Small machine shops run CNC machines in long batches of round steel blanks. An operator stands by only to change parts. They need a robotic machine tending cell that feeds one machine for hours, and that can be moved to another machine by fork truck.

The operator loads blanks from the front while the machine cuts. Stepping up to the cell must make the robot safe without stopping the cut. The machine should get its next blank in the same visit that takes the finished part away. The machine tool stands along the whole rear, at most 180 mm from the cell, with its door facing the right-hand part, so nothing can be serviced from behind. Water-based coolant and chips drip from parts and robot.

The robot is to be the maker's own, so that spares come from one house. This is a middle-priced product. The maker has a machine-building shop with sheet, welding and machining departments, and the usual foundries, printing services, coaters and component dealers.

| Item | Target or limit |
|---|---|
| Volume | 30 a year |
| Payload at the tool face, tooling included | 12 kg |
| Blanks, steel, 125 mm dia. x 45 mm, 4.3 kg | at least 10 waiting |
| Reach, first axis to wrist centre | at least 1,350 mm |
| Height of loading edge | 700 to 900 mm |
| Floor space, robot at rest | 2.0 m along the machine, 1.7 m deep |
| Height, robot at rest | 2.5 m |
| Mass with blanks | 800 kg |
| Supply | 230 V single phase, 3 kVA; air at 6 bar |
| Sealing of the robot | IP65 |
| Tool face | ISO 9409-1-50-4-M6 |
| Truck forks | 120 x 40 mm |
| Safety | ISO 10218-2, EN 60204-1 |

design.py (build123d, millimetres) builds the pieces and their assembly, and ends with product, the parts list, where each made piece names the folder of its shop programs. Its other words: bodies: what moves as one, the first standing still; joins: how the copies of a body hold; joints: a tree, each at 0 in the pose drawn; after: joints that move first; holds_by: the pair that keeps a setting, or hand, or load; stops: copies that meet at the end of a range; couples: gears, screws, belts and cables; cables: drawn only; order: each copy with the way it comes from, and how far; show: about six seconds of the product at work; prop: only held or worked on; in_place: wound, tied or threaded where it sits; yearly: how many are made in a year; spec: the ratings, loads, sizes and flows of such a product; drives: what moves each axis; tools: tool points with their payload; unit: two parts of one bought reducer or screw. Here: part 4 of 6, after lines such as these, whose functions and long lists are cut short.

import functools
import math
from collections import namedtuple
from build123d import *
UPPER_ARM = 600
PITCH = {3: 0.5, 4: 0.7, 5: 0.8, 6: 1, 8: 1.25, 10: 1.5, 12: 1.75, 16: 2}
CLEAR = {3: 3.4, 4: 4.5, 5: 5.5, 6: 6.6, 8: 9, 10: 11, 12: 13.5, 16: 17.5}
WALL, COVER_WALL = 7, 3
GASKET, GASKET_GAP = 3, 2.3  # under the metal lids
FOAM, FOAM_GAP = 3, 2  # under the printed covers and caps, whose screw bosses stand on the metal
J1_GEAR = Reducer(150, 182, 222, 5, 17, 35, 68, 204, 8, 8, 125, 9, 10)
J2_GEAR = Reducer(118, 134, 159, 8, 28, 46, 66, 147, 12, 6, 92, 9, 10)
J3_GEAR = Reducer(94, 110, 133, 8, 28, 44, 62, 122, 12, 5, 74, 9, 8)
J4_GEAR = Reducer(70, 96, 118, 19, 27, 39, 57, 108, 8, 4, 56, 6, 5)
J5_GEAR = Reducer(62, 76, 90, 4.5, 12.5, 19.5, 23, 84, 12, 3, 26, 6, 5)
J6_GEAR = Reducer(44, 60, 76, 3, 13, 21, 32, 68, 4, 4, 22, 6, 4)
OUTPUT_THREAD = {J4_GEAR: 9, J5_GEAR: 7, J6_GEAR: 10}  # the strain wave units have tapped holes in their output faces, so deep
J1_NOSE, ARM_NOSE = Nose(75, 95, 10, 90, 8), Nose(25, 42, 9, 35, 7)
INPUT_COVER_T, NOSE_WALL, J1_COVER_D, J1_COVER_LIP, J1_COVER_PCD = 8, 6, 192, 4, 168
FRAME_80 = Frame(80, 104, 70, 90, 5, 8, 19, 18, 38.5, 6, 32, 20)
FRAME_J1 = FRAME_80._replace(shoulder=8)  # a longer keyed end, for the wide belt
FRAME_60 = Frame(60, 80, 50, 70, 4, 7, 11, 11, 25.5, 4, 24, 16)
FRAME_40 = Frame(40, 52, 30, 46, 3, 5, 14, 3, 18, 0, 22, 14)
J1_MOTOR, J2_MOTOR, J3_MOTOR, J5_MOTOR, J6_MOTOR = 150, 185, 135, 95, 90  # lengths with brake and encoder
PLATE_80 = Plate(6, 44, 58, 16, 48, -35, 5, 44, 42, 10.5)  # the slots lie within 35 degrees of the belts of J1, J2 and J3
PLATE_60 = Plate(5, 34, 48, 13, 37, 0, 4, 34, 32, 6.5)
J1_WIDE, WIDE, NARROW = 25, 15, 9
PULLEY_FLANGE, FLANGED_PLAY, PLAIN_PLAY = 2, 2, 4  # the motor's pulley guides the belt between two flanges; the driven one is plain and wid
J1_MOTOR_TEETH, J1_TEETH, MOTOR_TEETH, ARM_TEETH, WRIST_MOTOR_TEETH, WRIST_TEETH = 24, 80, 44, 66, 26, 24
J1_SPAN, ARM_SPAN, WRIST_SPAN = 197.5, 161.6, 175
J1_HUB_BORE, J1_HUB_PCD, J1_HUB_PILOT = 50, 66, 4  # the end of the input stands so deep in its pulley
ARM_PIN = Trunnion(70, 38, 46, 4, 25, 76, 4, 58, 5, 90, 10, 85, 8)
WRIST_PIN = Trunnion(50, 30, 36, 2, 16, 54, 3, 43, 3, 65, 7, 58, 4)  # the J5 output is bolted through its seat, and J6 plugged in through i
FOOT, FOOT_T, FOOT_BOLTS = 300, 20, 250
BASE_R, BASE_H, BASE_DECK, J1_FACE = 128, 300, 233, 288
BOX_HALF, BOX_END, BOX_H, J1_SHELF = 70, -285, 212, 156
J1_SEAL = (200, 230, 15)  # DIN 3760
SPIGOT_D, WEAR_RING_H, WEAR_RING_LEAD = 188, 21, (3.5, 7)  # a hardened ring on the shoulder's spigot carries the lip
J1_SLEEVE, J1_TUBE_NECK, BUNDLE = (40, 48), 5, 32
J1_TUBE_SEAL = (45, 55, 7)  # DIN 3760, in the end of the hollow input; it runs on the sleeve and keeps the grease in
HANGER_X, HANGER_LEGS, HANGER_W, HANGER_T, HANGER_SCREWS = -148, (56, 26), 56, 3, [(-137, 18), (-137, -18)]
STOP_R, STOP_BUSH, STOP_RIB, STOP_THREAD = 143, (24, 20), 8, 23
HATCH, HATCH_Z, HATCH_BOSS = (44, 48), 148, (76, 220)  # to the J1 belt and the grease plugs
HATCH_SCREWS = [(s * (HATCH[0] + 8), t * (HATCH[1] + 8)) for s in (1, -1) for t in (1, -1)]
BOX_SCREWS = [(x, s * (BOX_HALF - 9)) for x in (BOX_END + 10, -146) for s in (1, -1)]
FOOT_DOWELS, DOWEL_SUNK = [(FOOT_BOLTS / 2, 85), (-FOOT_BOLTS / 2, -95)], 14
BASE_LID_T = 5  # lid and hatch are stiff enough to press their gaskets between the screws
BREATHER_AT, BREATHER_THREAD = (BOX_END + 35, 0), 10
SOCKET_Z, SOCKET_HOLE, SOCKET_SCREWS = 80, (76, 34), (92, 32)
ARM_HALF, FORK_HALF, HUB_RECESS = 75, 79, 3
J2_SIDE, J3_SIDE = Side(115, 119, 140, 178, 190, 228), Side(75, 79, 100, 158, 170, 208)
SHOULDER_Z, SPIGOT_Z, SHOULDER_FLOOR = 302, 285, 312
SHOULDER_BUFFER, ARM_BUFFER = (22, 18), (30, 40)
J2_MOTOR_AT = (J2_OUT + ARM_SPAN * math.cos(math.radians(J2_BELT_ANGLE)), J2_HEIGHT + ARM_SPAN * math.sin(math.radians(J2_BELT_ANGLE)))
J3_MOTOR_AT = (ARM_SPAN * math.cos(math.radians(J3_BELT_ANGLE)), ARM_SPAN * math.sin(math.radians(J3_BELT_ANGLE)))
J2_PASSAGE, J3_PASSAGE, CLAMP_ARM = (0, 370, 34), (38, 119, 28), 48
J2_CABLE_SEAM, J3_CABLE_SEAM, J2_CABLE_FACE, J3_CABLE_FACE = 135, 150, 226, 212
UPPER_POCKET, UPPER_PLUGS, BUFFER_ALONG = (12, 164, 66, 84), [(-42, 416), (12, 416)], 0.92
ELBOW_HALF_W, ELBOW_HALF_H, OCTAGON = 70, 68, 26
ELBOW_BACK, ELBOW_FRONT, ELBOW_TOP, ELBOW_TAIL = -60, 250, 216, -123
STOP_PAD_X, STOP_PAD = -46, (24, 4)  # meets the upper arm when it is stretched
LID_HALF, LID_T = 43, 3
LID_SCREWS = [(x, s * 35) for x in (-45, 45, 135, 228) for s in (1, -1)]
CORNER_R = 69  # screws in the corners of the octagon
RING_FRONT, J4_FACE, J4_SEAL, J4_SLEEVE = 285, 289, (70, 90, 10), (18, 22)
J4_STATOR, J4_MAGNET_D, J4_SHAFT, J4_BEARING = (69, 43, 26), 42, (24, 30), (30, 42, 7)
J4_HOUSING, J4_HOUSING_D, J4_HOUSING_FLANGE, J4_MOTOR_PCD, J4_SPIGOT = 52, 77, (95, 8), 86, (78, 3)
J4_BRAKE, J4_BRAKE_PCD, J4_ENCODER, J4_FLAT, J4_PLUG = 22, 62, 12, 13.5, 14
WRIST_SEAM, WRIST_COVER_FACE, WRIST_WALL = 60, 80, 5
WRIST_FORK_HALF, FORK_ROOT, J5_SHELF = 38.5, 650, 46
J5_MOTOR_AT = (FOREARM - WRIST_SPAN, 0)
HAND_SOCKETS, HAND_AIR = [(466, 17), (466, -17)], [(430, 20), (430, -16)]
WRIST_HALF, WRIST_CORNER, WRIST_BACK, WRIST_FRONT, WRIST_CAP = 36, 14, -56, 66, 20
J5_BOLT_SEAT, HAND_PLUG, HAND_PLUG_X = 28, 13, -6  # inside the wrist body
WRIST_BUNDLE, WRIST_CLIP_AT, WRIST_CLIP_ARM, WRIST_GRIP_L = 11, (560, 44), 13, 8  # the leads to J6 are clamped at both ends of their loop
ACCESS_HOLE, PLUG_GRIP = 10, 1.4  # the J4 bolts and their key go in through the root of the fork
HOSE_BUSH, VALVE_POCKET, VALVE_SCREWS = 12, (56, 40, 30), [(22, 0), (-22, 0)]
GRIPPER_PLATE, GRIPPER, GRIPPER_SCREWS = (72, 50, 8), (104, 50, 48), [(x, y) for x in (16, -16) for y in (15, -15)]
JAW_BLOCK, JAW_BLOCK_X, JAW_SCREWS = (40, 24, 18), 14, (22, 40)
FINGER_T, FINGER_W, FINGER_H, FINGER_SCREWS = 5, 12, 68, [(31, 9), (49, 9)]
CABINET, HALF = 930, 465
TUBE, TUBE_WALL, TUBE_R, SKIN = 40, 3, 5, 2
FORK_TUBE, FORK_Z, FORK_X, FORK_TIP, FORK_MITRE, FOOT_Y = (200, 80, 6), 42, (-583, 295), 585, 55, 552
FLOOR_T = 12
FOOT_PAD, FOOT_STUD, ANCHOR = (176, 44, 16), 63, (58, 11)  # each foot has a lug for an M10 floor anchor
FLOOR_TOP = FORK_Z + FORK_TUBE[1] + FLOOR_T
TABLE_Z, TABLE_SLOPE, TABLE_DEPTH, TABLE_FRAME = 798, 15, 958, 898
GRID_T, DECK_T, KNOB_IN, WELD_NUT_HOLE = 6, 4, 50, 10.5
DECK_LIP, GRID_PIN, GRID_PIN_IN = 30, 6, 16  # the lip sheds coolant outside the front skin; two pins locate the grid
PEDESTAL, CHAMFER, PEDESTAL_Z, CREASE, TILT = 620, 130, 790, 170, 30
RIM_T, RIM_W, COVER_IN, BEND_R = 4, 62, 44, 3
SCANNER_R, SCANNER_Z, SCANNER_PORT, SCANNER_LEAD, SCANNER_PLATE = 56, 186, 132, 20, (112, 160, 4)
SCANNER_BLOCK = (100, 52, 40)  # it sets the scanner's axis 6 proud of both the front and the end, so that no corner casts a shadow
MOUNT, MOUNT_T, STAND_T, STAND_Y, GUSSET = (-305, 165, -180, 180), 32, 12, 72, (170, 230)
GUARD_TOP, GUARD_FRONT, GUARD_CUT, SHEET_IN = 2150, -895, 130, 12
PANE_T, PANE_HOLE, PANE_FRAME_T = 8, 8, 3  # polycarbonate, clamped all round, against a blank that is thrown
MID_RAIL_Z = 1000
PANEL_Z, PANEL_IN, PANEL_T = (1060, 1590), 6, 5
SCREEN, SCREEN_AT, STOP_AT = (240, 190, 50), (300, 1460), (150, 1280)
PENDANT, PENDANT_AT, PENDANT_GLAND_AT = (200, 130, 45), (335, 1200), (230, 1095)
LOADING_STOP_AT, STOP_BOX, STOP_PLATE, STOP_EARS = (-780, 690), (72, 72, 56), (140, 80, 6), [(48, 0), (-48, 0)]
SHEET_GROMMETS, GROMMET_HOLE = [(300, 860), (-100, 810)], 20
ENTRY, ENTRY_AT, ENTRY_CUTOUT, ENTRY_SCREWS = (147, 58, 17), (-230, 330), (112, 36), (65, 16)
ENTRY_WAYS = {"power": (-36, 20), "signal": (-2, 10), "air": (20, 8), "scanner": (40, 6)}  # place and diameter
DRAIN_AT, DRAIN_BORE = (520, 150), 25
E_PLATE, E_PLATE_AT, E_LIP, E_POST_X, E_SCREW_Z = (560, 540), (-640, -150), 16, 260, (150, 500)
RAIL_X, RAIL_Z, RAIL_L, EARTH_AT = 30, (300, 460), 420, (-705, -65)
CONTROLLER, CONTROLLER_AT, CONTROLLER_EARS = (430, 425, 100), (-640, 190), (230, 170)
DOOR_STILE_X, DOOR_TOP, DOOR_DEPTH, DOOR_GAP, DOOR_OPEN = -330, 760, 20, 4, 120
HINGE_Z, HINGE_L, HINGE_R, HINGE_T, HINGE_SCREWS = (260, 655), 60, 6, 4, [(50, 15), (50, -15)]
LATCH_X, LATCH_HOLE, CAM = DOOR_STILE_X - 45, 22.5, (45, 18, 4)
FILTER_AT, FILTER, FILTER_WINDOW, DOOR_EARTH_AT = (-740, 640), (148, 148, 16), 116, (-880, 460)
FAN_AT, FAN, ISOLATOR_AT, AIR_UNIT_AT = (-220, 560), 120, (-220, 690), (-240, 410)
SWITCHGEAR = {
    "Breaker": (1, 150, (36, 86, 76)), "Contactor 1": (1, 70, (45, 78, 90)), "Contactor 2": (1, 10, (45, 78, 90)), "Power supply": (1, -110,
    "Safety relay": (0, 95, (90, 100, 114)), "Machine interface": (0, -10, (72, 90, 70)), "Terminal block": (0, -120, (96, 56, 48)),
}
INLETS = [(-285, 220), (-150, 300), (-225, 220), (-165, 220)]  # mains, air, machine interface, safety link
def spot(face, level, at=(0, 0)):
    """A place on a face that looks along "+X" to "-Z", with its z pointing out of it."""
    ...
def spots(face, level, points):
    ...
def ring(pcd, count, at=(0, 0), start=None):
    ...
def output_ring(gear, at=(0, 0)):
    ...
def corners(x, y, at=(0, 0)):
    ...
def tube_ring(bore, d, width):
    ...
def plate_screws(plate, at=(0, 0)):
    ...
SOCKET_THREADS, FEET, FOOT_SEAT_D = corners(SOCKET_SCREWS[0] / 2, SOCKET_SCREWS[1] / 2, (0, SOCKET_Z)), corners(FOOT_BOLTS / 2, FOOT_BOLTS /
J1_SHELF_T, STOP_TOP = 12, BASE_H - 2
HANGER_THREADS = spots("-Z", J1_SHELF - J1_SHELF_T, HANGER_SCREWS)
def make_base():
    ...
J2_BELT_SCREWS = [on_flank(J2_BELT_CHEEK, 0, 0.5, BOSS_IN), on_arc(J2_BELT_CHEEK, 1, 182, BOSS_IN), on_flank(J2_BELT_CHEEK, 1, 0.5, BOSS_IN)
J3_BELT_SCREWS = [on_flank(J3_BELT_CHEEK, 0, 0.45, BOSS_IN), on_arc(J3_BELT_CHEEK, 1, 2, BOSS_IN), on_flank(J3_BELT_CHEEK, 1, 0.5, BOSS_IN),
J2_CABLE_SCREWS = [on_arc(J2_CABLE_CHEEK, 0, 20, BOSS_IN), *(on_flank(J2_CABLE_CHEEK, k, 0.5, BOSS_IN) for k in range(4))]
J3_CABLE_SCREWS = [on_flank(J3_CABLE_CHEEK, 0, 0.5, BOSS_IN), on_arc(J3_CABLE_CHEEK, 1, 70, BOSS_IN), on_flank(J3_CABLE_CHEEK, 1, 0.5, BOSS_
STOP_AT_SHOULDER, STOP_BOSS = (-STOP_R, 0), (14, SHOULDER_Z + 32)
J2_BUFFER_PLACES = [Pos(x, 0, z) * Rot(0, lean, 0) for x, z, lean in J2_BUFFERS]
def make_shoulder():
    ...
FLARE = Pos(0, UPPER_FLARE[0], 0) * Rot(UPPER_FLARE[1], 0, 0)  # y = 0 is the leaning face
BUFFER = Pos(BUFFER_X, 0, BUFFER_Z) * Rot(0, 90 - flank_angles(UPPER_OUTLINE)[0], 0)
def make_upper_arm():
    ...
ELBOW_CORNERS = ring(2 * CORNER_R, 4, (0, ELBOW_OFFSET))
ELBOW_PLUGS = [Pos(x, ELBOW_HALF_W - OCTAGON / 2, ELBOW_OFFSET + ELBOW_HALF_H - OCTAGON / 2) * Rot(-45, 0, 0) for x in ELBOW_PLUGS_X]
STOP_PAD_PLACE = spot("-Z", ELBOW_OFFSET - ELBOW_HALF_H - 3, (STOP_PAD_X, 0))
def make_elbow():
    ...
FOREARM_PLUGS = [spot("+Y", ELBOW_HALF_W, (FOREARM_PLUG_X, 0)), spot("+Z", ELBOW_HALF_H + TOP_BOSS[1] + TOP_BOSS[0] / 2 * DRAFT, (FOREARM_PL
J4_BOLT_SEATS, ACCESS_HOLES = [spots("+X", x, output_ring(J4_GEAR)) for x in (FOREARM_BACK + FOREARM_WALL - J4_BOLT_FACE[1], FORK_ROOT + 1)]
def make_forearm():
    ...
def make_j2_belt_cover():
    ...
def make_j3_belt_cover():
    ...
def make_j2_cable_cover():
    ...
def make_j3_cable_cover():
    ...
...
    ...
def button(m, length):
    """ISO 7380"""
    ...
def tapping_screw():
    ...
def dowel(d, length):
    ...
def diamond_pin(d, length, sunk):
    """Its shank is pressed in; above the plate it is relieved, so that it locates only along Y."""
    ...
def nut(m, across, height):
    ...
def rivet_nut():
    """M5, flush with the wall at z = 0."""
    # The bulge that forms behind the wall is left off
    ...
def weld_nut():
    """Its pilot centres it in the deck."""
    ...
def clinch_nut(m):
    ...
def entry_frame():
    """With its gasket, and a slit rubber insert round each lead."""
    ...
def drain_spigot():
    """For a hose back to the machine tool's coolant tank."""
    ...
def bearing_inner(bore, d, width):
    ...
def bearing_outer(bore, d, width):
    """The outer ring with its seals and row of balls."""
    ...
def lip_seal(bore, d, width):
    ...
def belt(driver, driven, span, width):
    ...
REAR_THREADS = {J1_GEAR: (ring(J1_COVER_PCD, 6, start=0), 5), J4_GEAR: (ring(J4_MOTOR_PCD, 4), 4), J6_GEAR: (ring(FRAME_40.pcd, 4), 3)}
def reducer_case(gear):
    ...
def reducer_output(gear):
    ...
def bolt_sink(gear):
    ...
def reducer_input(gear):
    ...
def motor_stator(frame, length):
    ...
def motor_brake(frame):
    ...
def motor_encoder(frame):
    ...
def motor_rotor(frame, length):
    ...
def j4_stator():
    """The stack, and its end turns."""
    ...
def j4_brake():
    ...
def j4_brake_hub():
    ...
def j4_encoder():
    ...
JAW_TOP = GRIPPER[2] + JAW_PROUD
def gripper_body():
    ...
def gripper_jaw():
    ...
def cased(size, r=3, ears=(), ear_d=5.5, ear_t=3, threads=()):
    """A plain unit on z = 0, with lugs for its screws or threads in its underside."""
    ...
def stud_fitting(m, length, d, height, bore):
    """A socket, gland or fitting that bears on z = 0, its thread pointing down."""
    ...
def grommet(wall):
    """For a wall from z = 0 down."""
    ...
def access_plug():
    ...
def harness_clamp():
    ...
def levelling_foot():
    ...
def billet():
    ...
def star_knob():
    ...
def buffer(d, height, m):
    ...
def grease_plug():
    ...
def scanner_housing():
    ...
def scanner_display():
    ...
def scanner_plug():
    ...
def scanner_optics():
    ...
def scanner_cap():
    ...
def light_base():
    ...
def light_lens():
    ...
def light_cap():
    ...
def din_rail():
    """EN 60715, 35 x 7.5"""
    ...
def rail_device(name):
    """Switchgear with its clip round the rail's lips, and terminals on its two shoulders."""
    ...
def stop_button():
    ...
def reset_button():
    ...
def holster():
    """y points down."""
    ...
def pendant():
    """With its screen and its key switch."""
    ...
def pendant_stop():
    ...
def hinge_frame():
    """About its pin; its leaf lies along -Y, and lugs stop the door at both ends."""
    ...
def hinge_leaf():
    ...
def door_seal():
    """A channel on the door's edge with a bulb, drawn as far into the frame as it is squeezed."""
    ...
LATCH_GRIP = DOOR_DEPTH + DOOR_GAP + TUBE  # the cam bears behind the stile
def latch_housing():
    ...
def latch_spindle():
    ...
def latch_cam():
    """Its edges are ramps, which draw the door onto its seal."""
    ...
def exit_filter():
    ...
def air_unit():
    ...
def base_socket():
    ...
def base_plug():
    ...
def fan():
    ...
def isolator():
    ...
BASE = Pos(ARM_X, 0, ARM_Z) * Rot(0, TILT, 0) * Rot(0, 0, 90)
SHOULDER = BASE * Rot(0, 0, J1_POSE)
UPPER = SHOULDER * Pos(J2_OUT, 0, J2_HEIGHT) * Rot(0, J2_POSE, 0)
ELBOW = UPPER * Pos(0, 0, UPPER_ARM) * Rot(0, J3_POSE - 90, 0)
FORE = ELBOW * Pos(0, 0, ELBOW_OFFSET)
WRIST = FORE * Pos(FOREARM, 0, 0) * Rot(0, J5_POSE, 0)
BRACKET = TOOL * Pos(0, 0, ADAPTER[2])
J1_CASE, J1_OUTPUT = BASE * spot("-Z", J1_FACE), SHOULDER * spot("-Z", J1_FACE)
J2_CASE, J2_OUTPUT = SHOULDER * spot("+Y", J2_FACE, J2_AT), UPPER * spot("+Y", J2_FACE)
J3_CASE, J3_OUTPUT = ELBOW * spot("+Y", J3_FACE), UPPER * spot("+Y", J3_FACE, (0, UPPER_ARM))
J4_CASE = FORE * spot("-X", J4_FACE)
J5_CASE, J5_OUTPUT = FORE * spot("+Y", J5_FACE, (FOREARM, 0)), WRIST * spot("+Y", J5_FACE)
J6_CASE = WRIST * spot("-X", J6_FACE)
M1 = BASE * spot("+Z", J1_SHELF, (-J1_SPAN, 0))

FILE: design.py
M2 = SHOULDER * spot("+Y", J2_SIDE.shelf, J2_MOTOR_AT)
M3 = ELBOW * spot("+Y", J3_SIDE.shelf, J3_MOTOR_AT)
M4 = J4_CASE * Pos(0, 0, J4_GEAR.length)
M5 = FORE * spot("+Y", J5_SHELF, J5_MOTOR_AT)
M6 = J6_CASE * Pos(0, 0, J6_GEAR.length) * Rot(180, 0, 0)
J2_PIN, J3_PIN, J5_PIN = UPPER * spot("-Y", -ARM_HALF), UPPER * spot("-Y", -ARM_HALF, (0, UPPER_ARM)), WRIST * spot("-Y", -WRIST_HALF)
HATCH_SEAT = BASE * spot("+X", FOOT / 2, (0, HATCH_Z))
J1_STOP = SHOULDER * spot("-Z", SHOULDER_Z, STOP_AT_SHOULDER)
UNION_SEAT, VALVE_SEAT = J6_CASE * Pos(0, 0, J6_GEAR.length + J6_MOTOR), BRACKET * spot("-Z", VALVE_POCKET[2])
DOWEL_LINE = math.degrees(math.atan2(FOOT_DOWELS[0][1] - FOOT_DOWELS[1][1], FOOT_DOWELS[0][0] - FOOT_DOWELS[1][0]))
CLAMPS = [SHOULDER * spot("-Y", -FORK_HALF - WALL, J2_PASSAGE[:2]), ELBOW * spot("-Y", -FORK_HALF - WALL, J3_PASSAGE[:2]) * Rot(0, 0, 180), BASE * spot("+X", HANGER_X + HANGER_LEGS[0], (0, SOCKET_Z))]
WRIST_CLIP_SEAT, J6_PORT = FORE * spot("-Y", -WRIST_SEAM, WRIST_CLIP_AT), WRIST * spot("-Y", -FRAME_40.side / 2, (HAND_PLUG_X, 0))
SOCKET = BASE * spot("-X", BOX_END, (0, SOCKET_Z))

TABLE = Pos(-CABINET / 2, -HALF, TABLE_Z) * Rot(TABLE_SLOPE, 0, 0)
SLOPE = Pos(CREASE, 0, PEDESTAL_Z) * Rot(0, TILT, 0)
CHAMFER_FACE = Pos(PEDESTAL - CHAMFER / 2, CHAMFER / 2 - HALF, 0) * Rot(0, 0, 45)
SCANNER_OFF = SCANNER_R + SCANNER_BLOCK[2] + SCANNER_PLATE[2]
SCANNER = CHAMFER_FACE * Pos(0, -SCANNER_OFF, SCANNER_Z)
STOPS = [spot("-X", LEFT + PANEL_IN, STOP_AT), spot("-X", -CABINET - STOP_PLATE[2], LOADING_STOP_AT)]
HOLSTER = spot("-X", LEFT + PANEL_IN, PENDANT_AT)
HINGES, LATCHES = [SERVICE * Pos(*HINGE_AT, z) for z in HINGE_Z], [SERVICE * p for p in spots("+Y", DOOR_FACE, LATCHES_AT)]
LIGHT = Pos(LEFT + TUBE / 2, BACK - TUBE / 2, GUARD_TOP)
E_FACE = E_PLATE_AT[1] + SKIN
RAILS = [SERVICE * spot("+Y", E_FACE, (E_PLATE_AT[0] + RAIL_X, FLOOR_TOP + z)) for z in RAIL_Z]


def on_rail(name):
    rail, x, _ = SWITCHGEAR[name]
    return RAILS[rail] * Pos(x, 0)


def up(z):
    return Pos(0, 0, z)


def gasket_on(face, free=GASKET, gap=GASKET_GAP):
    """Drawn at its free thickness, evenly into both faces."""
    return face * up((gap - free) / 2)


def foam_on(y):
    """Likewise, from a seam at y toward its cover."""
    return facing_front(y + math.copysign(FOAM_GAP / 2, y) + FOAM / 2)


def facing_front(y):
    """For a sheet drawn in x and z, whose thickness runs from y toward the front."""
    return Plane.XZ.offset(-y).location


def facing_right(x):
    """For a sheet drawn in y and z, whose thickness runs from x toward the right."""
    return Plane.YZ.offset(x).location


def in_guard(y, z, heading):
    return facing_right(LEFT + TUBE / 2) * Pos(y, z) * Rot(0, 0, heading)


def in_back(x, z, heading):
    return facing_front(BACK - TUBE / 2) * Pos(x, z) * Rot(0, 0, heading)


def in_table(x, y, heading):
    return TABLE * Pos(x, y, TUBE / 2 - UNDER_TABLE) * Rot(0, 0, heading)


def standing(x, y):
    return Plane((x, y, FLOOR_TOP), x_dir=(0, 0, 1), z_dir=(-1, 0, 0)).location


def on(frame, face, level, points):
    return [frame * p for p in spots(face, level, points)]


def case_screws(case, gear, from_output):
    return on(case, *(("-Z", gear.flange_from) if from_output else ("+Z", gear.flange_to)), ring(gear.case_pcd, gear.case_n))


def cover_screws(case, gear, points=None):
    return on(case, "+Z", gear.length + INPUT_COVER_T, points or ring(gear.case_pcd, gear.case_n))


def output_bolts(output, gear):
    return on(output, "+Z", gear.length - bolt_sink(gear), output_ring(gear))


def input_bearing(case, gear, nose):
    return case * up(nose_end(gear) - nose.bearing_w)


def input_seal(case, gear, nose):
    return input_bearing(case, gear, nose) * up(-nose.seal_w - 0.5)


def flange_places(motor, frame, width):
    """The two flanges of a motor's pulley."""
    return [motor * up(frame.shoulder + z) for z in (0, PULLEY_FLANGE + width + FLANGED_PLAY)]


def motor_end(motor, frame, width):
    return flange_places(motor, frame, width)[1] * up(PULLEY_FLANGE)


def input_end(case, gear, width):
    return case * up(INPUTS[gear].shoulder + width + PLAIN_PLAY)


def belt_place(motor, frame, width, toward):
    here = motor * up(belt_middle(frame, width) - width / 2)
    aim = (here.inverse() * toward).position
    return here * Rot(0, 0, math.degrees(math.atan2(aim.Y, aim.X)))


def xyz(frame, *p):
    return [round(v, 4) for v in (frame * Pos(*p)).position]


def way(frame, *d):
    return [round(v, 6) for v in (frame * Pos(*d)).position - frame.position]


def finger_places(jaw):
    return [jaw * up(JAW_TOP) * facing_front(y) for y in (-JAW_BLOCK[1] / 2, JAW_BLOCK[1] / 2 + FINGER_T)]


def finger_screws(jaw):
    side = JAW_BLOCK[1] / 2 + FINGER_T
    return on(jaw * up(JAW_TOP), "-Y", -side, FINGER_SCREWS) + on(jaw * up(JAW_TOP), "+Y", side, FINGER_SCREWS)


def male(d, a, b, pitch=None):
    return {"male": True, "d": d, "pitch": pitch or PITCH[d], "from": [0, 0, a], "to": [0, 0, b]}


def female(d, depth, places, pitch=None):
    return [{"male": False, "d": d, "pitch": pitch or PITCH[d], "from": xyz(p, 0, 0, 0), "to": xyz(p, 0, 0, -depth)} for p in places]


def output_threads(gear):
    return female(gear.out_m, OUTPUT_THREAD[gear], spots("-Z", 0, output_ring(gear)))


def copies(name, last, first=1):
    return [f"{name}-{k}" for k in range(first, last + 1)]


if __name__ == "__main__":
    fork_tube_piece = make_fork_tube()
    foot_pad_piece = make_foot_pad()
    levelling_foot_piece = levelling_foot()
    foot_nut_piece = nut(16, 24, 8)
    stand_cheek_piece = make_stand_cheek()
    stand_gusset_piece = make_stand_gusset()
    plate_post_piece = make_plate_post()
    front_post_piece = make_front_post()
    rear_post_piece = make_rear_post()
    table_rail_piece = make_table_rail()
    table_side_piece = make_table_side()
    weld_nut_piece = weld_nut()
    knob_piece = star_knob()
    blank_piece = billet()
    back_rail_piece = make_back_rail()
    guard_rail_piece = make_guard_rail()
    guard_corner_piece = make_guard_corner()
    rivet_nut_piece = rivet_nut()
    clinch_nut_piece = clinch_nut(4)
    rail_piece = din_rail()
    contactor_piece = rail_device("Contactor 1")
    inlet_nut_piece = nut(20, 26, 4)
    motor_plate_piece = make_motor_plate()
    motor_pulley_piece = make_motor_pulley()
    pulley_flange_piece = make_pulley_flange()
    j1_pulley_flange_piece = make_j1_pulley_flange()
    wrist_pulley_flange_piece = make_wrist_pulley_flange()
    grease_plug_piece = grease_plug()
    input_seal_piece = lip_seal(ARM_NOSE.d, ARM_NOSE.seal_d, ARM_NOSE.seal_w)
    end_washer_piece = tube_ring(6.4, 25, 2)
    arm_pulley_piece = make_arm_pulley()
    arm_belt_piece = belt(MOTOR_TEETH, ARM_TEETH, ARM_SPAN, WIDE)
    arm_trunnion_piece = make_arm_trunnion()
    arm_seal_piece = lip_seal(ARM_PIN.d, ARM_PIN.seal_d, ARM_PIN.seal_w)
    harness_clamp_piece = harness_clamp()
    hand_socket_piece = stud_fitting(16, 8, 22, 12, 0)
    hand_air_fitting_piece = stud_fitting(10, 7, 15, 14, 0)
    wrist_end_washer_piece = tube_ring(4.3, 16, 1.5)
    wrist_gasket_piece = make_wrist_gasket()
    wrist_cover_piece = make_wrist_cover()
    gripper_plate_piece = make_gripper_plate()
    hose_grommet_piece = tube_ring(9.5, HOSE_BUSH - 0.2, GRIPPER_PLATE[2])
    gripper_body_piece = gripper_body()
    gripper_jaw_piece = gripper_jaw()
    jaw_block_piece = make_jaw_block()
    finger_piece = make_finger()
    assembly = Compound(children=[
        # Chassis and cabinet
        up(FLOOR_TOP - FLOOR_T) * make_floor_plate(),  # Floor plate-1
        *[p * fork_tube_piece for p in [facing_right(x) * Pos(-FORK_CUT.length / 2, FORK_Z + FORK_TUBE[1] / 2) for x in FORK_X]],  # Fork tube
        *[p * foot_pad_piece for p in [Pos(x, s * FOOT_Y, FORK_Z - FOOT_PAD[2]) for x in FORK_X for s in (-1, 1)]],  # Foot pad
        *[p * levelling_foot_piece for p in [Pos(x, s * FOOT_Y) * Rot(0, 0, 90 - 90 * s) for x in FORK_X for s in (-1, 1)]],  # Levelling foot
        *[p * foot_nut_piece for p in [Pos(x, s * FOOT_Y, FORK_Z + FORK_TUBE[2]) for x in FORK_X for s in (-1, 1)]],  # Foot nut
        *[p * stand_cheek_piece for p in [facing_front(y) for y in (-STAND_Y, STAND_Y + STAND_T)]],  # Stand cheek
        *[p * stand_gusset_piece for p in [Pos(ARM_X - 40, 0, FLOOR_TOP) * Rot(0, 0, a) * facing_right(-STAND_T / 2) * Pos(STAND_Y + STAND_T, 0) for a in (0, 180)]],  # Stand gusset
        BASE * make_mounting_plate(),  # Mounting plate-1
        BASE * spot("+Z", -DOWEL_SUNK, FOOT_DOWELS[0]) * dowel(8, 24),  # Base dowel-1
        BASE * spot("+Z", -DOWEL_SUNK, FOOT_DOWELS[1]) * Rot(0, 0, DOWEL_LINE) * diamond_pin(8, 24, DOWEL_SUNK),  # Diamond pin-1
        *[p * plate_post_piece for p in [SERVICE * standing(E_PLATE_AT[0] + s * E_POST_X, E_PLATE_AT[1] - TUBE / 2) for s in (-1, 1)]],  # Plate post
        *[p * front_post_piece for p in [standing(s * (INSIDE - TUBE) / 2 - CABINET / 2, POST_Y[0]) for s in (-1, 1)]],  # Front post
        *[p * rear_post_piece for p in [standing(s * (INSIDE - TUBE) / 2 - CABINET / 2, POST_Y[1]) for s in (-1, 1)]],  # Rear post
        *[p * table_rail_piece for p in [in_table((TUBE - INSIDE) / 2, TUBE / 2, 0), in_table((INSIDE - TUBE) / 2, TABLE_FRAME - TUBE / 2, 180)]],  # Table rail
        *[p * table_side_piece for p in [in_table((INSIDE - TUBE) / 2, TUBE / 2, 90), in_table((TUBE - INSIDE) / 2, TABLE_FRAME - TUBE / 2, 270)]],  # Table side
        in_table(0, TUBE, 90) * make_table_brace(),  # Table brace-1
        TABLE * Pos(0, TABLE_DEPTH, -GRID_T - DECK_T) * Rot(0, 0, -90) * make_deck(),  # Deck-1
        *[p * dowel(GRID_PIN, GRID_T + DECK_T) for p in on(TABLE, "+Z", -GRID_T - DECK_T, GRID_PINS)],  # Grid pin
        *[p * weld_nut_piece for p in on(TABLE, "-Z", -GRID_T - DECK_T, KNOBS)],  # Weld nut
        facing_front(SKIN - HALF) * make_front_skin(),  # Front skin-1
        facing_right(-SKIN) * make_side_skin(),  # Side skin-1
        spot("+X", 0, ENTRY_AT) * entry_frame(),  # Entry frame-1
        *[p * screw(5, 25) for p in spots("+X", ENTRY[2], ENTRY_HOLES)],  # Entry screw
        *[p * nut(5, 8, 4.7) for p in spots("-X", -SKIN, ENTRY_HOLES)],  # Entry nut
        spot("-Z", FLOOR_TOP - FLOOR_T, DRAIN_AT) * drain_spigot(),  # Drain spigot-1
        TABLE * up(-GRID_T) * make_grid_plate(),  # Grid plate-1
        *[p * knob_piece for p in on(TABLE, "+Z", 0, KNOBS)],  # Knob
        *[p * blank_piece for p in on(TABLE, "+Z", -GRID_T, BLANKS)],  # Blank
        # Guards
        in_back(LEFT + TUBE / 2, FLOOR_TOP, 90) * make_corner_post(),  # Corner post-1
        LIGHT * up(-POST_CAP_T) * make_post_cap(),  # Post cap-1
        in_back(-TUBE / 2, FLOOR_TOP, 90) * make_back_post(),  # Back post-1
        in_back(-TUBE / 2, GUARD_TOP - TUBE / 2, 180) * make_back_top_rail(),  # Back top rail-1
        *[p * back_rail_piece for p in [in_back(-CABINET, z, 0) for z in (FLOOR_TOP + TUBE / 2, MID_RAIL_Z)]],  # Back rail
        facing_front(HALF) * make_back_sheet(),  # Back sheet-1
        SERVICE * in_back(DOOR_STILE_X, FLOOR_TOP + TUBE, 90) * make_door_stile(),  # Door stile-1
        SERVICE * in_back(LEFT + TUBE / 2, FLOOR_TOP + TUBE, 90) * make_hinge_stile(),  # Hinge stile-1
        SERVICE * in_back(LEFT + TUBE / 2, DOOR_TOP, 0) * make_door_head(),  # Door head-1
        SERVICE * facing_front(BACK + SKIN) * make_gland_plate(),  # Gland plate-1
        *[p * guard_rail_piece for p in [in_guard(HALF, GUARD_TOP - TUBE / 2, 180), in_guard(HALF, FLOOR_TOP + TUBE / 2, 180) * Rot(180, 0, 0)]],  # Guard rail
        *[p * guard_corner_piece for p in [in_guard(GUARD_FRONT + TUBE / 2 + CORNER_CUT, GUARD_TOP - TUBE / 2, 225), in_guard(GUARD_FRONT + TUBE / 2, FLOOR_TOP + TUBE / 2 + CORNER_CUT, 315)]],  # Guard corner
        in_guard(GUARD_FRONT + TUBE / 2, GUARD_TOP - TUBE / 2 - CORNER_CUT, 270) * make_guard_post(),  # Guard post-1
        in_guard(*GUARD_RUNS["window stile"]) * make_window_stile(),  # Window stile-1
        in_guard(*GUARD_RUNS["window head"]) * make_window_head(),  # Window head-1
        in_guard(*GUARD_RUNS["window corner"]) * make_window_corner(),  # Window corner-1
        in_guard(*GUARD_RUNS["window post"]) * make_window_post(),  # Window post-1
        in_guard(*GUARD_RUNS["window sill"]) * make_window_sill(),  # Window sill-1
        facing_right(-CABINET) * make_window_sheet(),  # Window sheet-1
        facing_right(LEFT + PANEL_IN) * make_panel_plate(),  # Panel plate-1
        facing_right(LEFT - PANE_T) * make_pane(),  # Pane-1
        facing_right(LEFT - PANE_T - PANE_FRAME_T) * make_pane_frame(),  # Pane frame-1
        *[p * rivet_nut_piece for p in spots("-X", LEFT, PANE_SCREWS) + on(SERVICE, "+Y", E_PLATE_AT[1], E_PLATE_SCREWS) + on(SERVICE, "-X", LEFT, POST_SCREWS)],  # Rivet nut
        *[p * button(5, 25) for p in spots("-X", LEFT - PANE_T - PANE_FRAME_T, PANE_SCREWS)],  # Pane screw
        spot("-Y", HALF, (LEFT + TUBE / 2, FLOOR_TOP + LIGHT_HOLE_Z)) * grommet(TUBE_WALL),  # Post grommet-1
        *[p * grommet(SKIN) for p in spots("-X", -CABINET, SHEET_GROMMETS)],  # Sheet grommet
        LIGHT * light_base(),  # Light base-1
        LIGHT * light_lens(),  # Light lens-1
        LIGHT * light_cap(),  # Light cap-1
        spot("-X", LEFT + PANEL_IN, SCREEN_AT) * cased(SCREEN, 8, corners(SCREEN[0] / 2 + 10, 75)),  # Touch screen-1
        STOPS[1] * up(-STOP_PLATE[2]) * make_stop_plate(),  # Stop plate-1
        STOPS[0] * cased(STOP_BOX, 6, STOP_EARS),  # Stop box-1
        STOPS[0] * stop_button(),  # Stop button-1
        STOPS[0] * reset_button(),  # Reset button-1
        STOPS[1] * cased(STOP_BOX, 6, STOP_EARS),  # Loading stop box-1
        STOPS[1] * stop_button(),  # Loading stop button-1
        HOLSTER * holster(),  # Holster-1
        HOLSTER * up(3) * pendant(),  # Pendant-1
        HOLSTER * up(3) * pendant_stop(),  # Pendant stop-1
        spot("-X", LEFT + PANEL_IN, PENDANT_GLAND_AT) * stud_fitting(20, 10, 28, 22, 6.2),  # Pendant gland-1
        *[p * button(5, 8) for p in spots("-X", LEFT + PANEL_IN - 3, PANEL_SCREWS) + on(STOPS[1], "+Z", 3, STOP_EARS)],  # Panel screw
        # Pedestal
        facing_front(SKIN - HALF) * Pos(0, FLOOR_TOP) * make_pedestal_wall(),  # Pedestal wall-1
        up(PEDESTAL_Z - RIM_T) * make_rim(),  # Rim-1
        SCANNER * facing_front(SCANNER_OFF) * make_scanner_plate(),  # Scanner plate-1
        SCANNER * spot("-Y", SCANNER_OFF + SKIN, (0, SCANNER_PORT)) * tube_ring(ENTRY_WAYS["scanner"][1], SCANNER_LEAD + PLUG_GRIP, SKIN + SCANNER_PLATE[2]),  # Scanner bush-1
        SCANNER * facing_front(SCANNER_R + SCANNER_BLOCK[2]) * make_scanner_block(),  # Scanner block-1
        SLOPE * Pos(-SLOPE_AT, 0) * make_front_cover(),  # Front cover-1
        up(PEDESTAL_Z) * make_rear_cover(),  # Rear cover-1
        *[p * button(4, 6) for p in spots("+Z", PEDESTAL_Z + SKIN, both_sides(COVER_SCREWS_LEVEL))],  # Level cover screw
        *[p * button(4, 6) for p in on(SLOPE, "+Z", SKIN, both_sides(COVER_SCREWS_SLOPE))],  # Slope cover screw
        SCANNER * scanner_housing(),  # Scanner housing-1
        SCANNER * scanner_display(),  # Scanner display-1
        SCANNER * scanner_plug(),  # Scanner plug-1
        SCANNER * scanner_optics(),  # Scanner optics-1
        SCANNER * scanner_cap(),  # Scanner cap-1
        *[p * screw(5, 55) for p in on(SCANNER, "+Y", SCANNER_OFF + SKIN, SCANNER_SCREWS)],  # Scanner screw
        # Electrics and air in the cabinet
        SERVICE * Plane((*E_PLATE_AT, E_BOTTOM), x_dir=(0, 0, 1), z_dir=(0, 1, 0)).location * make_electrical_plate(),  # Electrical plate-1

        *[p * clinch_nut_piece for p in on(SERVICE, "-Y", E_PLATE_AT[1], RAIL_SCREWS)],  # Clinch nut
        *[p * button(5, 16) for p in on(SERVICE, "+Y", E_FACE, E_PLATE_SCREWS)],  # Plate foot screw
        SERVICE * spot("+Z", FLOOR_TOP, EARTH_AT) * screw(6, 10),  # Earth screw-1
        *[p * rail_piece for p in RAILS],  # Rail
        *[p * button(4, 6) for p in on(SERVICE, "+Y", E_FACE + 1, RAIL_SCREWS)],  # Rail screw
        on_rail("Breaker") * rail_device("Breaker"),  # Breaker-1
        *[p * contactor_piece for p in [on_rail("Contactor 1"), on_rail("Contactor 2")]],  # Contactor
        on_rail("Power supply") * rail_device("Power supply"),  # Power supply-1
        on_rail("Safety relay") * rail_device("Safety relay"),  # Safety relay-1
        on_rail("Machine interface") * rail_device("Machine interface"),  # Machine interface-1
        on_rail("Terminal block") * rail_device("Terminal block"),  # Terminal block-1
        SERVICE * spot("+Y", BACK + SKIN, AIR_UNIT_AT) * Rot(0, 0, 180) * air_unit(),  # Air unit-1
        *[p * button(4, 10) for p in on(SERVICE, "+Y", BACK + SKIN + 3, AIR_UNIT_SCREWS)],  # Air unit screw
        *[p * nut(4, 7, 3.2) for p in on(SERVICE, "-Y", BACK, AIR_UNIT_SCREWS)],  # Air unit nut
        SERVICE * Pos(*CONTROLLER_AT, FLOOR_TOP) * cased(CONTROLLER, 4, corners(*CONTROLLER_EARS), CLEAR[6]),  # Controller-1
        *[p * screw(6, 12) for p in on(SERVICE, "+Z", FLOOR_TOP + 3, CONTROLLER_SCREWS)],  # Controller screw
        SERVICE * facing_front(DOOR_FACE) * make_door(),  # Door-1
        SERVICE * facing_front(DOOR_FACE) * door_seal(),  # Door seal-1
        *[p * hinge_frame() for p in HINGES],  # Hinge frame
        *[p * hinge_leaf() for p in HINGES],  # Hinge leaf
        *[p * button(5, 16) for p in on(SERVICE, "-X", LEFT - HINGE_T, POST_SCREWS)],  # Hinge screw
        *[p * clinch_nut(5) for p in on(SERVICE, "-Y", DOOR_FACE - SKIN, DOOR_SCREWS)],  # Door nut
        *[p * button(5, 10) for p in on(SERVICE, "+Y", DOOR_FACE + HINGE_T, DOOR_SCREWS)],  # Door screw
        *[p * latch_housing() for p in LATCHES],  # Latch housing
        *[p * latch_spindle() for p in LATCHES],  # Latch spindle
        *[p * nut(22, 27, 5) for p in on(SERVICE, "-Y", DOOR_FACE - SKIN, LATCHES_AT)],  # Latch nut
        *[p * latch_cam() for p in LATCHES],  # Latch cam
        *[p * button(6, 8) for p in on(SERVICE, "-Y", DOOR_FACE - LATCH_GRIP - CAM[2], LATCHES_AT)],  # Latch screw
        SERVICE * spot("+Y", DOOR_FACE, FILTER_AT) * exit_filter(),  # Exit filter-1
        *[p * button(4, 10) for p in on(SERVICE, "-Y", DOOR_FACE - SKIN, FILTER_SCREWS)],  # Filter screw
        SERVICE * spot("+Y", DOOR_FACE, DOOR_EARTH_AT) * button(5, 12),  # Door earth screw-1
        SERVICE * spot("-Y", DOOR_FACE - SKIN, DOOR_EARTH_AT) * tube_ring(5.3, 10, 0.6),  # Door earth washer-1
        SERVICE * spot("-Y", DOOR_FACE - SKIN - 0.6, DOOR_EARTH_AT) * nut(5, 8, 4.7),  # Door earth nut-1
        SERVICE * spot("-Y", BACK, FAN_AT) * fan(),  # Fan-1
        SERVICE * spot("-Y", BACK, ISOLATOR_AT) * isolator(),  # Isolator-1
        *[p * button(4, 10) for p in on(SERVICE, "+Y", BACK + SKIN, FAN_SCREWS + ISOLATOR_SCREWS)],  # Door device screw
        SERVICE * spot("+Y", BACK + SKIN, INLETS[0]) * stud_fitting(20, 12, 28, 22, 11),  # Mains gland-1
        SERVICE * spot("+Y", BACK + SKIN, INLETS[1]) * stud_fitting(20, 12, 28, 22, 8),  # Air inlet-1
        SERVICE * spot("+Y", BACK + SKIN, INLETS[2]) * stud_fitting(20, 12, 28, 22, 8),  # Machine socket-1
        SERVICE * spot("+Y", BACK + SKIN, INLETS[3]) * stud_fitting(20, 12, 28, 22, 8),  # Safety socket-1
        *[p * inlet_nut_piece for p in [*on(SERVICE, "-Y", BACK, INLETS), spot("+X", LEFT + PANEL_IN + PANEL_T, PENDANT_GLAND_AT)]],  # Inlet nut
        # Base and J1
        BASE * make_base(),  # Base-1
        *[p * screw(12, 45) for p in on(BASE, "+Z", FOOT_T, FEET)],  # Base bolt
        gasket_on(BASE * up(BOX_H)) * make_base_lid_gasket(),  # Base lid gasket-1
        BASE * up(BOX_H + GASKET_GAP) * make_base_lid(),  # Base lid-1
        BASE * spot("+Z", BOX_H + GASKET_GAP + BASE_LID_T, BREATHER_AT) * stud_fitting(12, BREATHER_THREAD, 17, 8, 0),  # Breather-1
        BASE * spot("-Z", BOX_H + GASKET_GAP, BREATHER_AT) * nut(12, 17, 4),  # Breather nut-1
        *[p * button(4, 14) for p in on(BASE, "+Z", BOX_H + GASKET_GAP + BASE_LID_T, BOX_SCREWS)],  # Base lid screw
        gasket_on(HATCH_SEAT) * make_hatch_gasket(),  # Hatch gasket-1
        HATCH_SEAT * up(GASKET_GAP) * make_hatch(),  # Hatch-1
        *[p * button(4, 14) for p in on(HATCH_SEAT, "+Z", GASKET_GAP + BASE_LID_T, HATCH_SCREWS)],  # Hatch screw
        SOCKET * base_socket(),  # Base socket-1
        SOCKET * base_plug(),  # Base plug-1
        *[p * screw(4, 10) for p in on(SOCKET, "+Z", 4, corners(SOCKET_SCREWS[0] / 2, SOCKET_SCREWS[1] / 2))],  # Socket screw
        J1_CASE * reducer_case(J1_GEAR),  # J1 reducer case-1
        J1_OUTPUT * reducer_output(J1_GEAR),  # J1 reducer output-1
        J1_CASE * reducer_input(J1_GEAR),  # J1 reducer input-1
        *[p * screw(8, 30) for p in case_screws(J1_CASE, J1_GEAR, True)],  # J1 case screw
        *[p * screw(10, 80) for p in output_bolts(J1_OUTPUT, J1_GEAR)],  # J1 output bolt
        J1_CASE * make_j1_input_cover(),  # J1 input cover-1
        input_bearing(J1_CASE, J1_GEAR, J1_NOSE) * bearing_outer(*J1_NOSE[:3]),  # J1 input bearing outer-1
        input_bearing(J1_CASE, J1_GEAR, J1_NOSE) * bearing_inner(*J1_NOSE[:3]),  # J1 input bearing inner-1
        input_seal(J1_CASE, J1_GEAR, J1_NOSE) * lip_seal(J1_NOSE.d, J1_NOSE.seal_d, J1_NOSE.seal_w),  # J1 input seal-1
        *[J1_CASE * p * grease_plug_piece for p in grease_plugs(J1_GEAR)],  # Grease plug
        *[p * screw(5, 16) for p in cover_screws(J1_CASE, J1_GEAR, REAR_THREADS[J1_GEAR][0])],  # J1 cover screw
        M1 * motor_stator(FRAME_80, J1_MOTOR),  # J1 stator-1
        M1 * up(FRAME_80.brake + FRAME_80.encoder - J1_MOTOR) * motor_brake(FRAME_80),  # J1 brake-1
        M1 * up(FRAME_80.encoder - J1_MOTOR) * motor_encoder(FRAME_80),  # J1 encoder-1
        M1 * motor_rotor(FRAME_J1, J1_MOTOR),  # J1 rotor-1
        *[p * screw(5, 14) for p in on(M1, "-Z", -FRAME_80.flange, ring(FRAME_80.pcd, 4))],  # J1 motor screw
        M1 * motor_plate_piece,  # Motor plate-1
        *[p * washer_screw(5, 16) for p in on(M1, "+Z", PLATE_80.t, plate_screws(PLATE_80))],  # J1 plate screw
        *[p * j1_pulley_flange_piece for p in flange_places(M1, FRAME_J1, J1_WIDE)],  # J1 pulley flange
        M1 * up(FRAME_J1.shoulder + PULLEY_FLANGE) * make_j1_motor_pulley(),  # J1 motor pulley-1
        motor_end(M1, FRAME_J1, J1_WIDE) * end_washer_piece,  # End washer-1
        motor_end(M1, FRAME_J1, J1_WIDE) * up(2) * button(6, 16),  # End screw-1
        J1_CASE * up(J1_INPUT_END - J1_TUBE_SEAL[2] - 1) * lip_seal(*J1_TUBE_SEAL),  # J1 sleeve seal-1
        J1_CASE * up(INPUTS[J1_GEAR].shoulder) * make_j1_pulley(),  # J1 pulley-1
        *[p * screw(4, 35) for p in on(input_end(J1_CASE, J1_GEAR, J1_WIDE), "+Z", 0, ring(J1_HUB_PCD, 4))],  # J1 pulley screw
        belt_place(M1, FRAME_J1, J1_WIDE, J1_CASE) * belt(J1_MOTOR_TEETH, J1_TEETH, J1_SPAN, J1_WIDE),  # J1 belt-1
        BASE * up(SPIGOT_Z) * lip_seal(*J1_SEAL),  # J1 seal-1
        J1_OUTPUT * make_j1_sleeve(),  # J1 sleeve-1
        J1_OUTPUT * up(J1_FACE - SHOULDER_FLOOR) * tube_ring(BUNDLE, J1_SLEEVE[0] + 0.8, 12),  # Harness grip-1
        # Shoulder and J2
        SHOULDER * make_shoulder(),  # Shoulder-1
        SHOULDER * up(SHOULDER_Z - WEAR_RING_H) * make_wear_ring(),  # Wear ring-1
        J1_STOP * tube_ring(12.2, *STOP_BUSH),  # Stop bush-1
        J1_STOP * up(STOP_BUSH[1]) * screw(12, 40),  # Stop screw-1
        *[SHOULDER * p * buffer(*SHOULDER_BUFFER, 5) for p in J2_BUFFER_PLACES],  # Shoulder buffer
        J2_CASE * reducer_case(J2_GEAR),  # J2 reducer case-1
        J2_OUTPUT * reducer_output(J2_GEAR),  # J2 reducer output-1
        J2_CASE * reducer_input(J2_GEAR),  # J2 reducer input-1
        *[p * screw(6, 60) for p in cover_screws(J2_CASE, J2_GEAR)],  # J2 case screw
        *[p * screw(10, 75) for p in output_bolts(J2_OUTPUT, J2_GEAR)],  # J2 output bolt
        J2_CASE * make_j2_input_cover(),  # J2 input cover-1
        input_bearing(J2_CASE, J2_GEAR, ARM_NOSE) * bearing_outer(*ARM_NOSE[:3]),  # J2 input bearing outer-1
        input_bearing(J2_CASE, J2_GEAR, ARM_NOSE) * bearing_inner(*ARM_NOSE[:3]),  # J2 input bearing inner-1
        input_seal(J2_CASE, J2_GEAR, ARM_NOSE) * input_seal_piece,  # Input seal-1
        *[J2_CASE * p * grease_plug_piece for p in grease_plugs(J2_GEAR)],  # Grease plug
        M2 * motor_stator(FRAME_80, J2_MOTOR),  # J2 stator-1
        M2 * up(FRAME_80.brake + FRAME_80.encoder - J2_MOTOR) * motor_brake(FRAME_80),  # J2 brake-1
        M2 * up(FRAME_80.encoder - J2_MOTOR) * motor_encoder(FRAME_80),  # J2 encoder-1
        M2 * motor_rotor(FRAME_80, J2_MOTOR),  # J2 rotor-1
        *[p * screw(5, 14) for p in on(M2, "-Z", -FRAME_80.flange, ring(FRAME_80.pcd, 4))],  # J2 motor screw
        M2 * motor_plate_piece,  # Motor plate-2
        *[p * washer_screw(5, 16) for p in on(M2, "+Z", PLATE_80.t, plate_screws(PLATE_80))],  # J2 plate screw
        *[p * pulley_flange_piece for p in flange_places(M2, FRAME_80, WIDE)],  # Pulley flange
        M2 * up(FRAME_80.shoulder + PULLEY_FLANGE) * motor_pulley_piece,  # Motor pulley-1
        motor_end(M2, FRAME_80, WIDE) * end_washer_piece,  # End washer-2
        motor_end(M2, FRAME_80, WIDE) * up(2) * button(6, 16),  # End screw-2
        J2_CASE * up(INPUTS[J2_GEAR].shoulder) * arm_pulley_piece,  # Arm pulley-1
        input_end(J2_CASE, J2_GEAR, WIDE) * end_washer_piece,  # End washer-3
        input_end(J2_CASE, J2_GEAR, WIDE) * up(2) * button(6, 16),  # End screw-3
        belt_place(M2, FRAME_80, WIDE, J2_CASE) * arm_belt_piece,  # Arm belt-1
        J2_PIN * arm_trunnion_piece,  # Arm trunnion-1
        *[p * screw(5, 40) for p in on(J2_PIN, "+Z", ARM_PIN.length + ARM_PIN.collar, ring(ARM_PIN.pcd, 4))],  # J2 trunnion screw
        J2_PIN * up(ARM_PIN.length - ARM_PIN.bearing_w) * bearing_outer(ARM_PIN.d, ARM_PIN.bearing_d, ARM_PIN.bearing_w),  # J2 bearing outer-1
        J2_PIN * up(ARM_PIN.length - ARM_PIN.bearing_w) * bearing_inner(ARM_PIN.d, ARM_PIN.bearing_d, ARM_PIN.bearing_w),  # J2 bearing inner-1
        J2_PIN * up(ARM_PIN.length - ARM_PIN.bearing_w - ARM_PIN.seal_w - 1) * arm_seal_piece,  # Arm seal-1
        CLAMPS[0] * harness_clamp_piece,  # Harness clamp-1
        CLAMPS[0] * Pos(0, CLAMP_ARM, 3) * screw(4, 10),  # Harness clamp screw-1
        SHOULDER * foam_on(J2_SIDE.seam) * make_j2_belt_gasket(),  # J2 belt gasket-1
        SHOULDER * make_j2_belt_cover(),  # J2 belt cover-1
        *[p * screw(4, 16) for p in on(SHOULDER, "+Y", J2_SIDE.seam + 8, J2_BELT_SCREWS)],  # J2 belt cover screw
        SHOULDER * foam_on(-J2_CABLE_SEAM) * make_j2_cable_gasket(),  # J2 cable gasket-1
        SHOULDER * make_j2_cable_cover(),  # J2 cable cover-1
        *[p * screw(4, 16) for p in on(SHOULDER, "-Y", -J2_CABLE_SEAM - 8, J2_CABLE_SCREWS)],  # J2 cable cover screw
        # Upper arm, elbow and J3
        UPPER * make_upper_arm(),  # Upper arm-1
        *[p * button(6, 8) for p in on(UPPER * FLARE, "+Y", 0, UPPER_PLUGS)],  # Upper arm plug
        UPPER * BUFFER * buffer(*ARM_BUFFER, 6),  # Buffer-1
        ELBOW * make_elbow(),  # Elbow-1
        *[ELBOW * p * button(5, 8) for p in ELBOW_PLUGS],  # Elbow plug
        ELBOW * STOP_PAD_PLACE * buffer(*STOP_PAD, 5),  # Stop pad-1
        J3_CASE * reducer_case(J3_GEAR),  # J3 reducer case-1
        J3_OUTPUT * reducer_output(J3_GEAR),  # J3 reducer output-1
        J3_CASE * reducer_input(J3_GEAR),  # J3 reducer input-1
        *[p * screw(5, 55) for p in cover_screws(J3_CASE, J3_GEAR)],  # J3 case screw
        *[p * screw(8, 70) for p in output_bolts(J3_OUTPUT, J3_GEAR)],  # J3 output bolt
        J3_CASE * make_j3_input_cover(),  # J3 input cover-1
        input_bearing(J3_CASE, J3_GEAR, ARM_NOSE) * bearing_outer(*ARM_NOSE[:3]),  # J3 input bearing outer-1
        input_bearing(J3_CASE, J3_GEAR, ARM_NOSE) * bearing_inner(*ARM_NOSE[:3]),  # J3 input bearing inner-1
        input_seal(J3_CASE, J3_GEAR, ARM_NOSE) * input_seal_piece,  # Input seal-2
        *[J3_CASE * p * grease_plug_piece for p in grease_plugs(J3_GEAR)],  # Grease plug
        M3 * motor_stator(FRAME_80, J3_MOTOR),  # J3 stator-1
        M3 * up(FRAME_80.brake + FRAME_80.encoder - J3_MOTOR) * motor_brake(FRAME_80),  # J3 brake-1
        M3 * up(FRAME_80.encoder - J3_MOTOR) * motor_encoder(FRAME_80),  # J3 encoder-1
        M3 * motor_rotor(FRAME_80, J3_MOTOR),  # J3 rotor-1
        *[p * screw(5, 14) for p in on(M3, "-Z", -FRAME_80.flange, ring(FRAME_80.pcd, 4))],  # J3 motor screw
        M3 * motor_plate_piece,  # Motor plate-3
        *[p * washer_screw(5, 16) for p in on(M3, "+Z", PLATE_80.t, plate_screws(PLATE_80))],  # J3 plate screw
        *[p * pulley_flange_piece for p in flange_places(M3, FRAME_80, WIDE)],  # Pulley flange
        M3 * up(FRAME_80.shoulder + PULLEY_FLANGE) * motor_pulley_piece,  # Motor pulley-2
        motor_end(M3, FRAME_80, WIDE) * end_washer_piece,  # End washer-4
        motor_end(M3, FRAME_80, WIDE) * up(2) * button(6, 16),  # End screw-4
        J3_CASE * up(INPUTS[J3_GEAR].shoulder) * arm_pulley_piece,  # Arm pulley-2
        input_end(J3_CASE, J3_GEAR, WIDE) * end_washer_piece,  # End washer-5
        input_end(J3_CASE, J3_GEAR, WIDE) * up(2) * button(6, 16),  # End screw-5
        belt_place(M3, FRAME_80, WIDE, J3_CASE) * arm_belt_piece,  # Arm belt-2
        J3_PIN * arm_trunnion_piece,  # Arm trunnion-2
        *[p * screw(5, 40) for p in on(J3_PIN, "+Z", ARM_PIN.length + ARM_PIN.collar, ring(ARM_PIN.pcd, 4))],  # J3 trunnion screw
        J3_PIN * up(ARM_PIN.length - ARM_PIN.bearing_w) * bearing_outer(ARM_PIN.d, ARM_PIN.bearing_d, ARM_PIN.bearing_w),  # J3 bearing outer-1
        J3_PIN * up(ARM_PIN.length - ARM_PIN.bearing_w) * bearing_inner(ARM_PIN.d, ARM_PIN.bearing_d, ARM_PIN.bearing_w),  # J3 bearing inner-1
        J3_PIN * up(ARM_PIN.length - ARM_PIN.bearing_w - ARM_PIN.seal_w - 1) * arm_seal_piece,  # Arm seal-2
        CLAMPS[1] * harness_clamp_piece,  # Harness clamp-2
        CLAMPS[1] * Pos(0, CLAMP_ARM, 3) * screw(4, 10),  # Harness clamp screw-2
        BASE * spot("-Z", J1_SHELF - J1_SHELF_T, (HANGER_X, 0)) * make_harness_bracket(),  # Harness bracket-1
        *[BASE * p * up(HANGER_T) * screw(5, 12) for p in HANGER_THREADS],  # Harness bracket screw
        CLAMPS[2] * harness_clamp_piece,  # Harness clamp-3
        CLAMPS[2] * Pos(0, CLAMP_ARM, 3) * screw(4, 10),  # Harness clamp screw-3
        ELBOW * foam_on(J3_SIDE.seam) * make_j3_belt_gasket(),  # J3 belt gasket-1
        ELBOW * make_j3_belt_cover(),  # J3 belt cover-1
        *[p * screw(4, 16) for p in on(ELBOW, "+Y", J3_SIDE.seam + 8, J3_BELT_SCREWS)],  # J3 belt cover screw
        ELBOW * foam_on(-J3_CABLE_SEAM) * make_j3_cable_gasket(),  # J3 cable gasket-1
        ELBOW * make_j3_cable_cover(),  # J3 cable cover-1
        *[p * screw(4, 16) for p in on(ELBOW, "-Y", -J3_CABLE_SEAM - 8, J3_CABLE_SCREWS)],  # J3 cable cover screw
        gasket_on(ELBOW * up(ELBOW_TOP)) * make_elbow_lid_gasket(),  # Elbow lid gasket-1
        ELBOW * up(ELBOW_TOP + GASKET_GAP) * make_elbow_lid(),  # Elbow lid-1
        *[p * button(4, 12) for p in on(ELBOW, "+Z", ELBOW_TOP + GASKET_GAP + LID_T, LID_SCREWS)],  # Elbow lid screw
        gasket_on(FORE * spot("-X", ELBOW_BACK), FOAM, FOAM_GAP) * make_elbow_cap_gasket(),  # Elbow cap gasket-1
        ELBOW * make_elbow_cap(),  # Elbow cap-1
        *[p * screw(4, 16) for p in on(ELBOW, "-X", ELBOW_BACK - 8, ELBOW_CORNERS)],  # Elbow cap screw
        ELBOW * spot("+X", BOARD_X, BOARD_AT) * make_valve_board(),  # Valve board-1
        *[p * tapping_screw() for p in on(ELBOW * spot("+X", BOARD_X, BOARD_AT), "+Z", BOARD_T, BOARD_SCREWS)],  # Board screw
        # J4 and forearm
        J4_CASE * reducer_case(J4_GEAR),  # J4 reducer case-1
        J4_CASE * reducer_output(J4_GEAR),  # J4 reducer output-1
        J4_CASE * reducer_input(J4_GEAR),  # J4 reducer input-1
        *[p * screw(4, 20) for p in case_screws(J4_CASE, J4_GEAR, True)],  # J4 case screw
        *[FORE * p * screw(5, 20) for p in J4_BOLT_SEATS],  # J4 output bolt
        FORE * make_j4_ring(),  # J4 ring-1
        *[p * screw(5, 30) for p in on(FORE, "+X", RING_FRONT - 15, ring(2 * CORNER_R, 4))],  # J4 ring screw
        FORE * spot("+X", RING_FRONT - J4_SEAL[2]) * lip_seal(*J4_SEAL),  # J4 seal-1
        J4_CASE * make_j4_sleeve(),  # J4 sleeve-1
        M4 * make_j4_motor_housing(),  # J4 motor housing-1
        *[p * screw(4, 16) for p in on(M4, "+Z", J4_HOUSING_FLANGE[1], ring(J4_MOTOR_PCD, 4))],  # J4 motor screw
        M4 * up(J4_STATOR_AT) * j4_stator(),  # J4 stator-1
        M4 * up(J4_STATOR_AT + 2) * tube_ring(J4_SHAFT[1] + 0.04, J4_MAGNET_D, J4_STATOR[2] - 4),  # J4 rotor-1
        M4 * make_j4_rotor_shaft(),  # J4 rotor shaft-1
        M4 * up(J4_BEARING_AT) * bearing_outer(*J4_BEARING),  # J4 bearing outer-1
        M4 * up(J4_BEARING_AT) * bearing_inner(*J4_BEARING),  # J4 bearing inner-1
        M4 * up(J4_HOUSING) * j4_brake(),  # J4 brake-1
        M4 * up(J4_HOUSING + J4_BRAKE) * j4_encoder(),  # J4 encoder-1
        M4 * up(J4_HOUSING) * j4_brake_hub(),  # J4 brake hub-1
        *[p * screw(3, 30) for p in on(M4, "+Z", J4_HOUSING + J4_BRAKE, ring(J4_BRAKE_PCD, 4))],  # J4 brake screw
        FORE * make_forearm(),  # Forearm-1
        *[FORE * p * button(5, 8) for p in FOREARM_PLUGS],  # Forearm plug
        *[FORE * p * up(-0.5) * access_plug() for p in ACCESS_HOLES],  # Access plug
        *[p * hand_socket_piece for p in on(FORE, "+Y", ELBOW_HALF_W - 1, HAND_SOCKETS)],  # Hand socket
        *[p * hand_air_fitting_piece for p in on(FORE, "+Y", ELBOW_HALF_W - 1, HAND_AIR)],  # Hand air fitting
        # Wrist, J5 and J6
        J5_CASE * reducer_case(J5_GEAR),  # J5 reducer case-1
        J5_OUTPUT * reducer_output(J5_GEAR),  # J5 reducer output-1
        J5_CASE * reducer_input(J5_GEAR),  # J5 reducer input-1
        *[p * screw(3, 14) for p in case_screws(J5_CASE, J5_GEAR, False)],  # J5 case screw
        *[p * screw(5, 12) for p in on(WRIST, "-Y", J5_BOLT_SEAT, output_ring(J5_GEAR))],  # J5 output bolt
        M5 * motor_stator(FRAME_60, J5_MOTOR),  # J5 stator-1
        M5 * up(FRAME_60.brake + FRAME_60.encoder - J5_MOTOR) * motor_brake(FRAME_60),  # J5 brake-1
        M5 * up(FRAME_60.encoder - J5_MOTOR) * motor_encoder(FRAME_60),  # J5 encoder-1
        M5 * motor_rotor(FRAME_60, J5_MOTOR),  # J5 rotor-1
        *[p * screw(4, 12) for p in on(M5, "-Z", -FRAME_60.flange, ring(FRAME_60.pcd, 4))],  # J5 motor screw
        M5 * make_wrist_motor_plate(),  # Wrist motor plate-1
        *[p * washer_screw(4, 12) for p in on(M5, "+Z", PLATE_60.t, plate_screws(PLATE_60))],  # J5 plate screw
        *[p * wrist_pulley_flange_piece for p in flange_places(M5, FRAME_60, NARROW)],  # Wrist pulley flange
        M5 * up(FRAME_60.shoulder + PULLEY_FLANGE) * make_wrist_motor_pulley(),  # Wrist motor pulley-1

        motor_end(M5, FRAME_60, NARROW) * wrist_end_washer_piece,  # Wrist end washer-1
        motor_end(M5, FRAME_60, NARROW) * up(1.5) * button(4, 10),  # Wrist end screw-1
        J5_CASE * up(INPUTS[J5_GEAR].shoulder) * make_wrist_pulley(),  # Wrist pulley-1
        input_end(J5_CASE, J5_GEAR, NARROW) * wrist_end_washer_piece,  # Wrist end washer-2
        input_end(J5_CASE, J5_GEAR, NARROW) * up(1.5) * button(4, 10),  # Wrist end screw-2
        belt_place(M5, FRAME_60, NARROW, J5_CASE) * belt(WRIST_MOTOR_TEETH, WRIST_TEETH, WRIST_SPAN, NARROW),  # Wrist belt-1
        J5_PIN * make_wrist_trunnion(),  # Wrist trunnion-1
        *[p * screw(3, 25) for p in on(J5_PIN, "+Z", WRIST_PIN.length + WRIST_PIN.collar, ring(WRIST_PIN.pcd, 4))],  # J5 trunnion screw
        J5_PIN * up(WRIST_PIN.length - WRIST_PIN.bearing_w) * bearing_outer(WRIST_PIN.d, WRIST_PIN.bearing_d, WRIST_PIN.bearing_w),  # J5 bearing outer-1
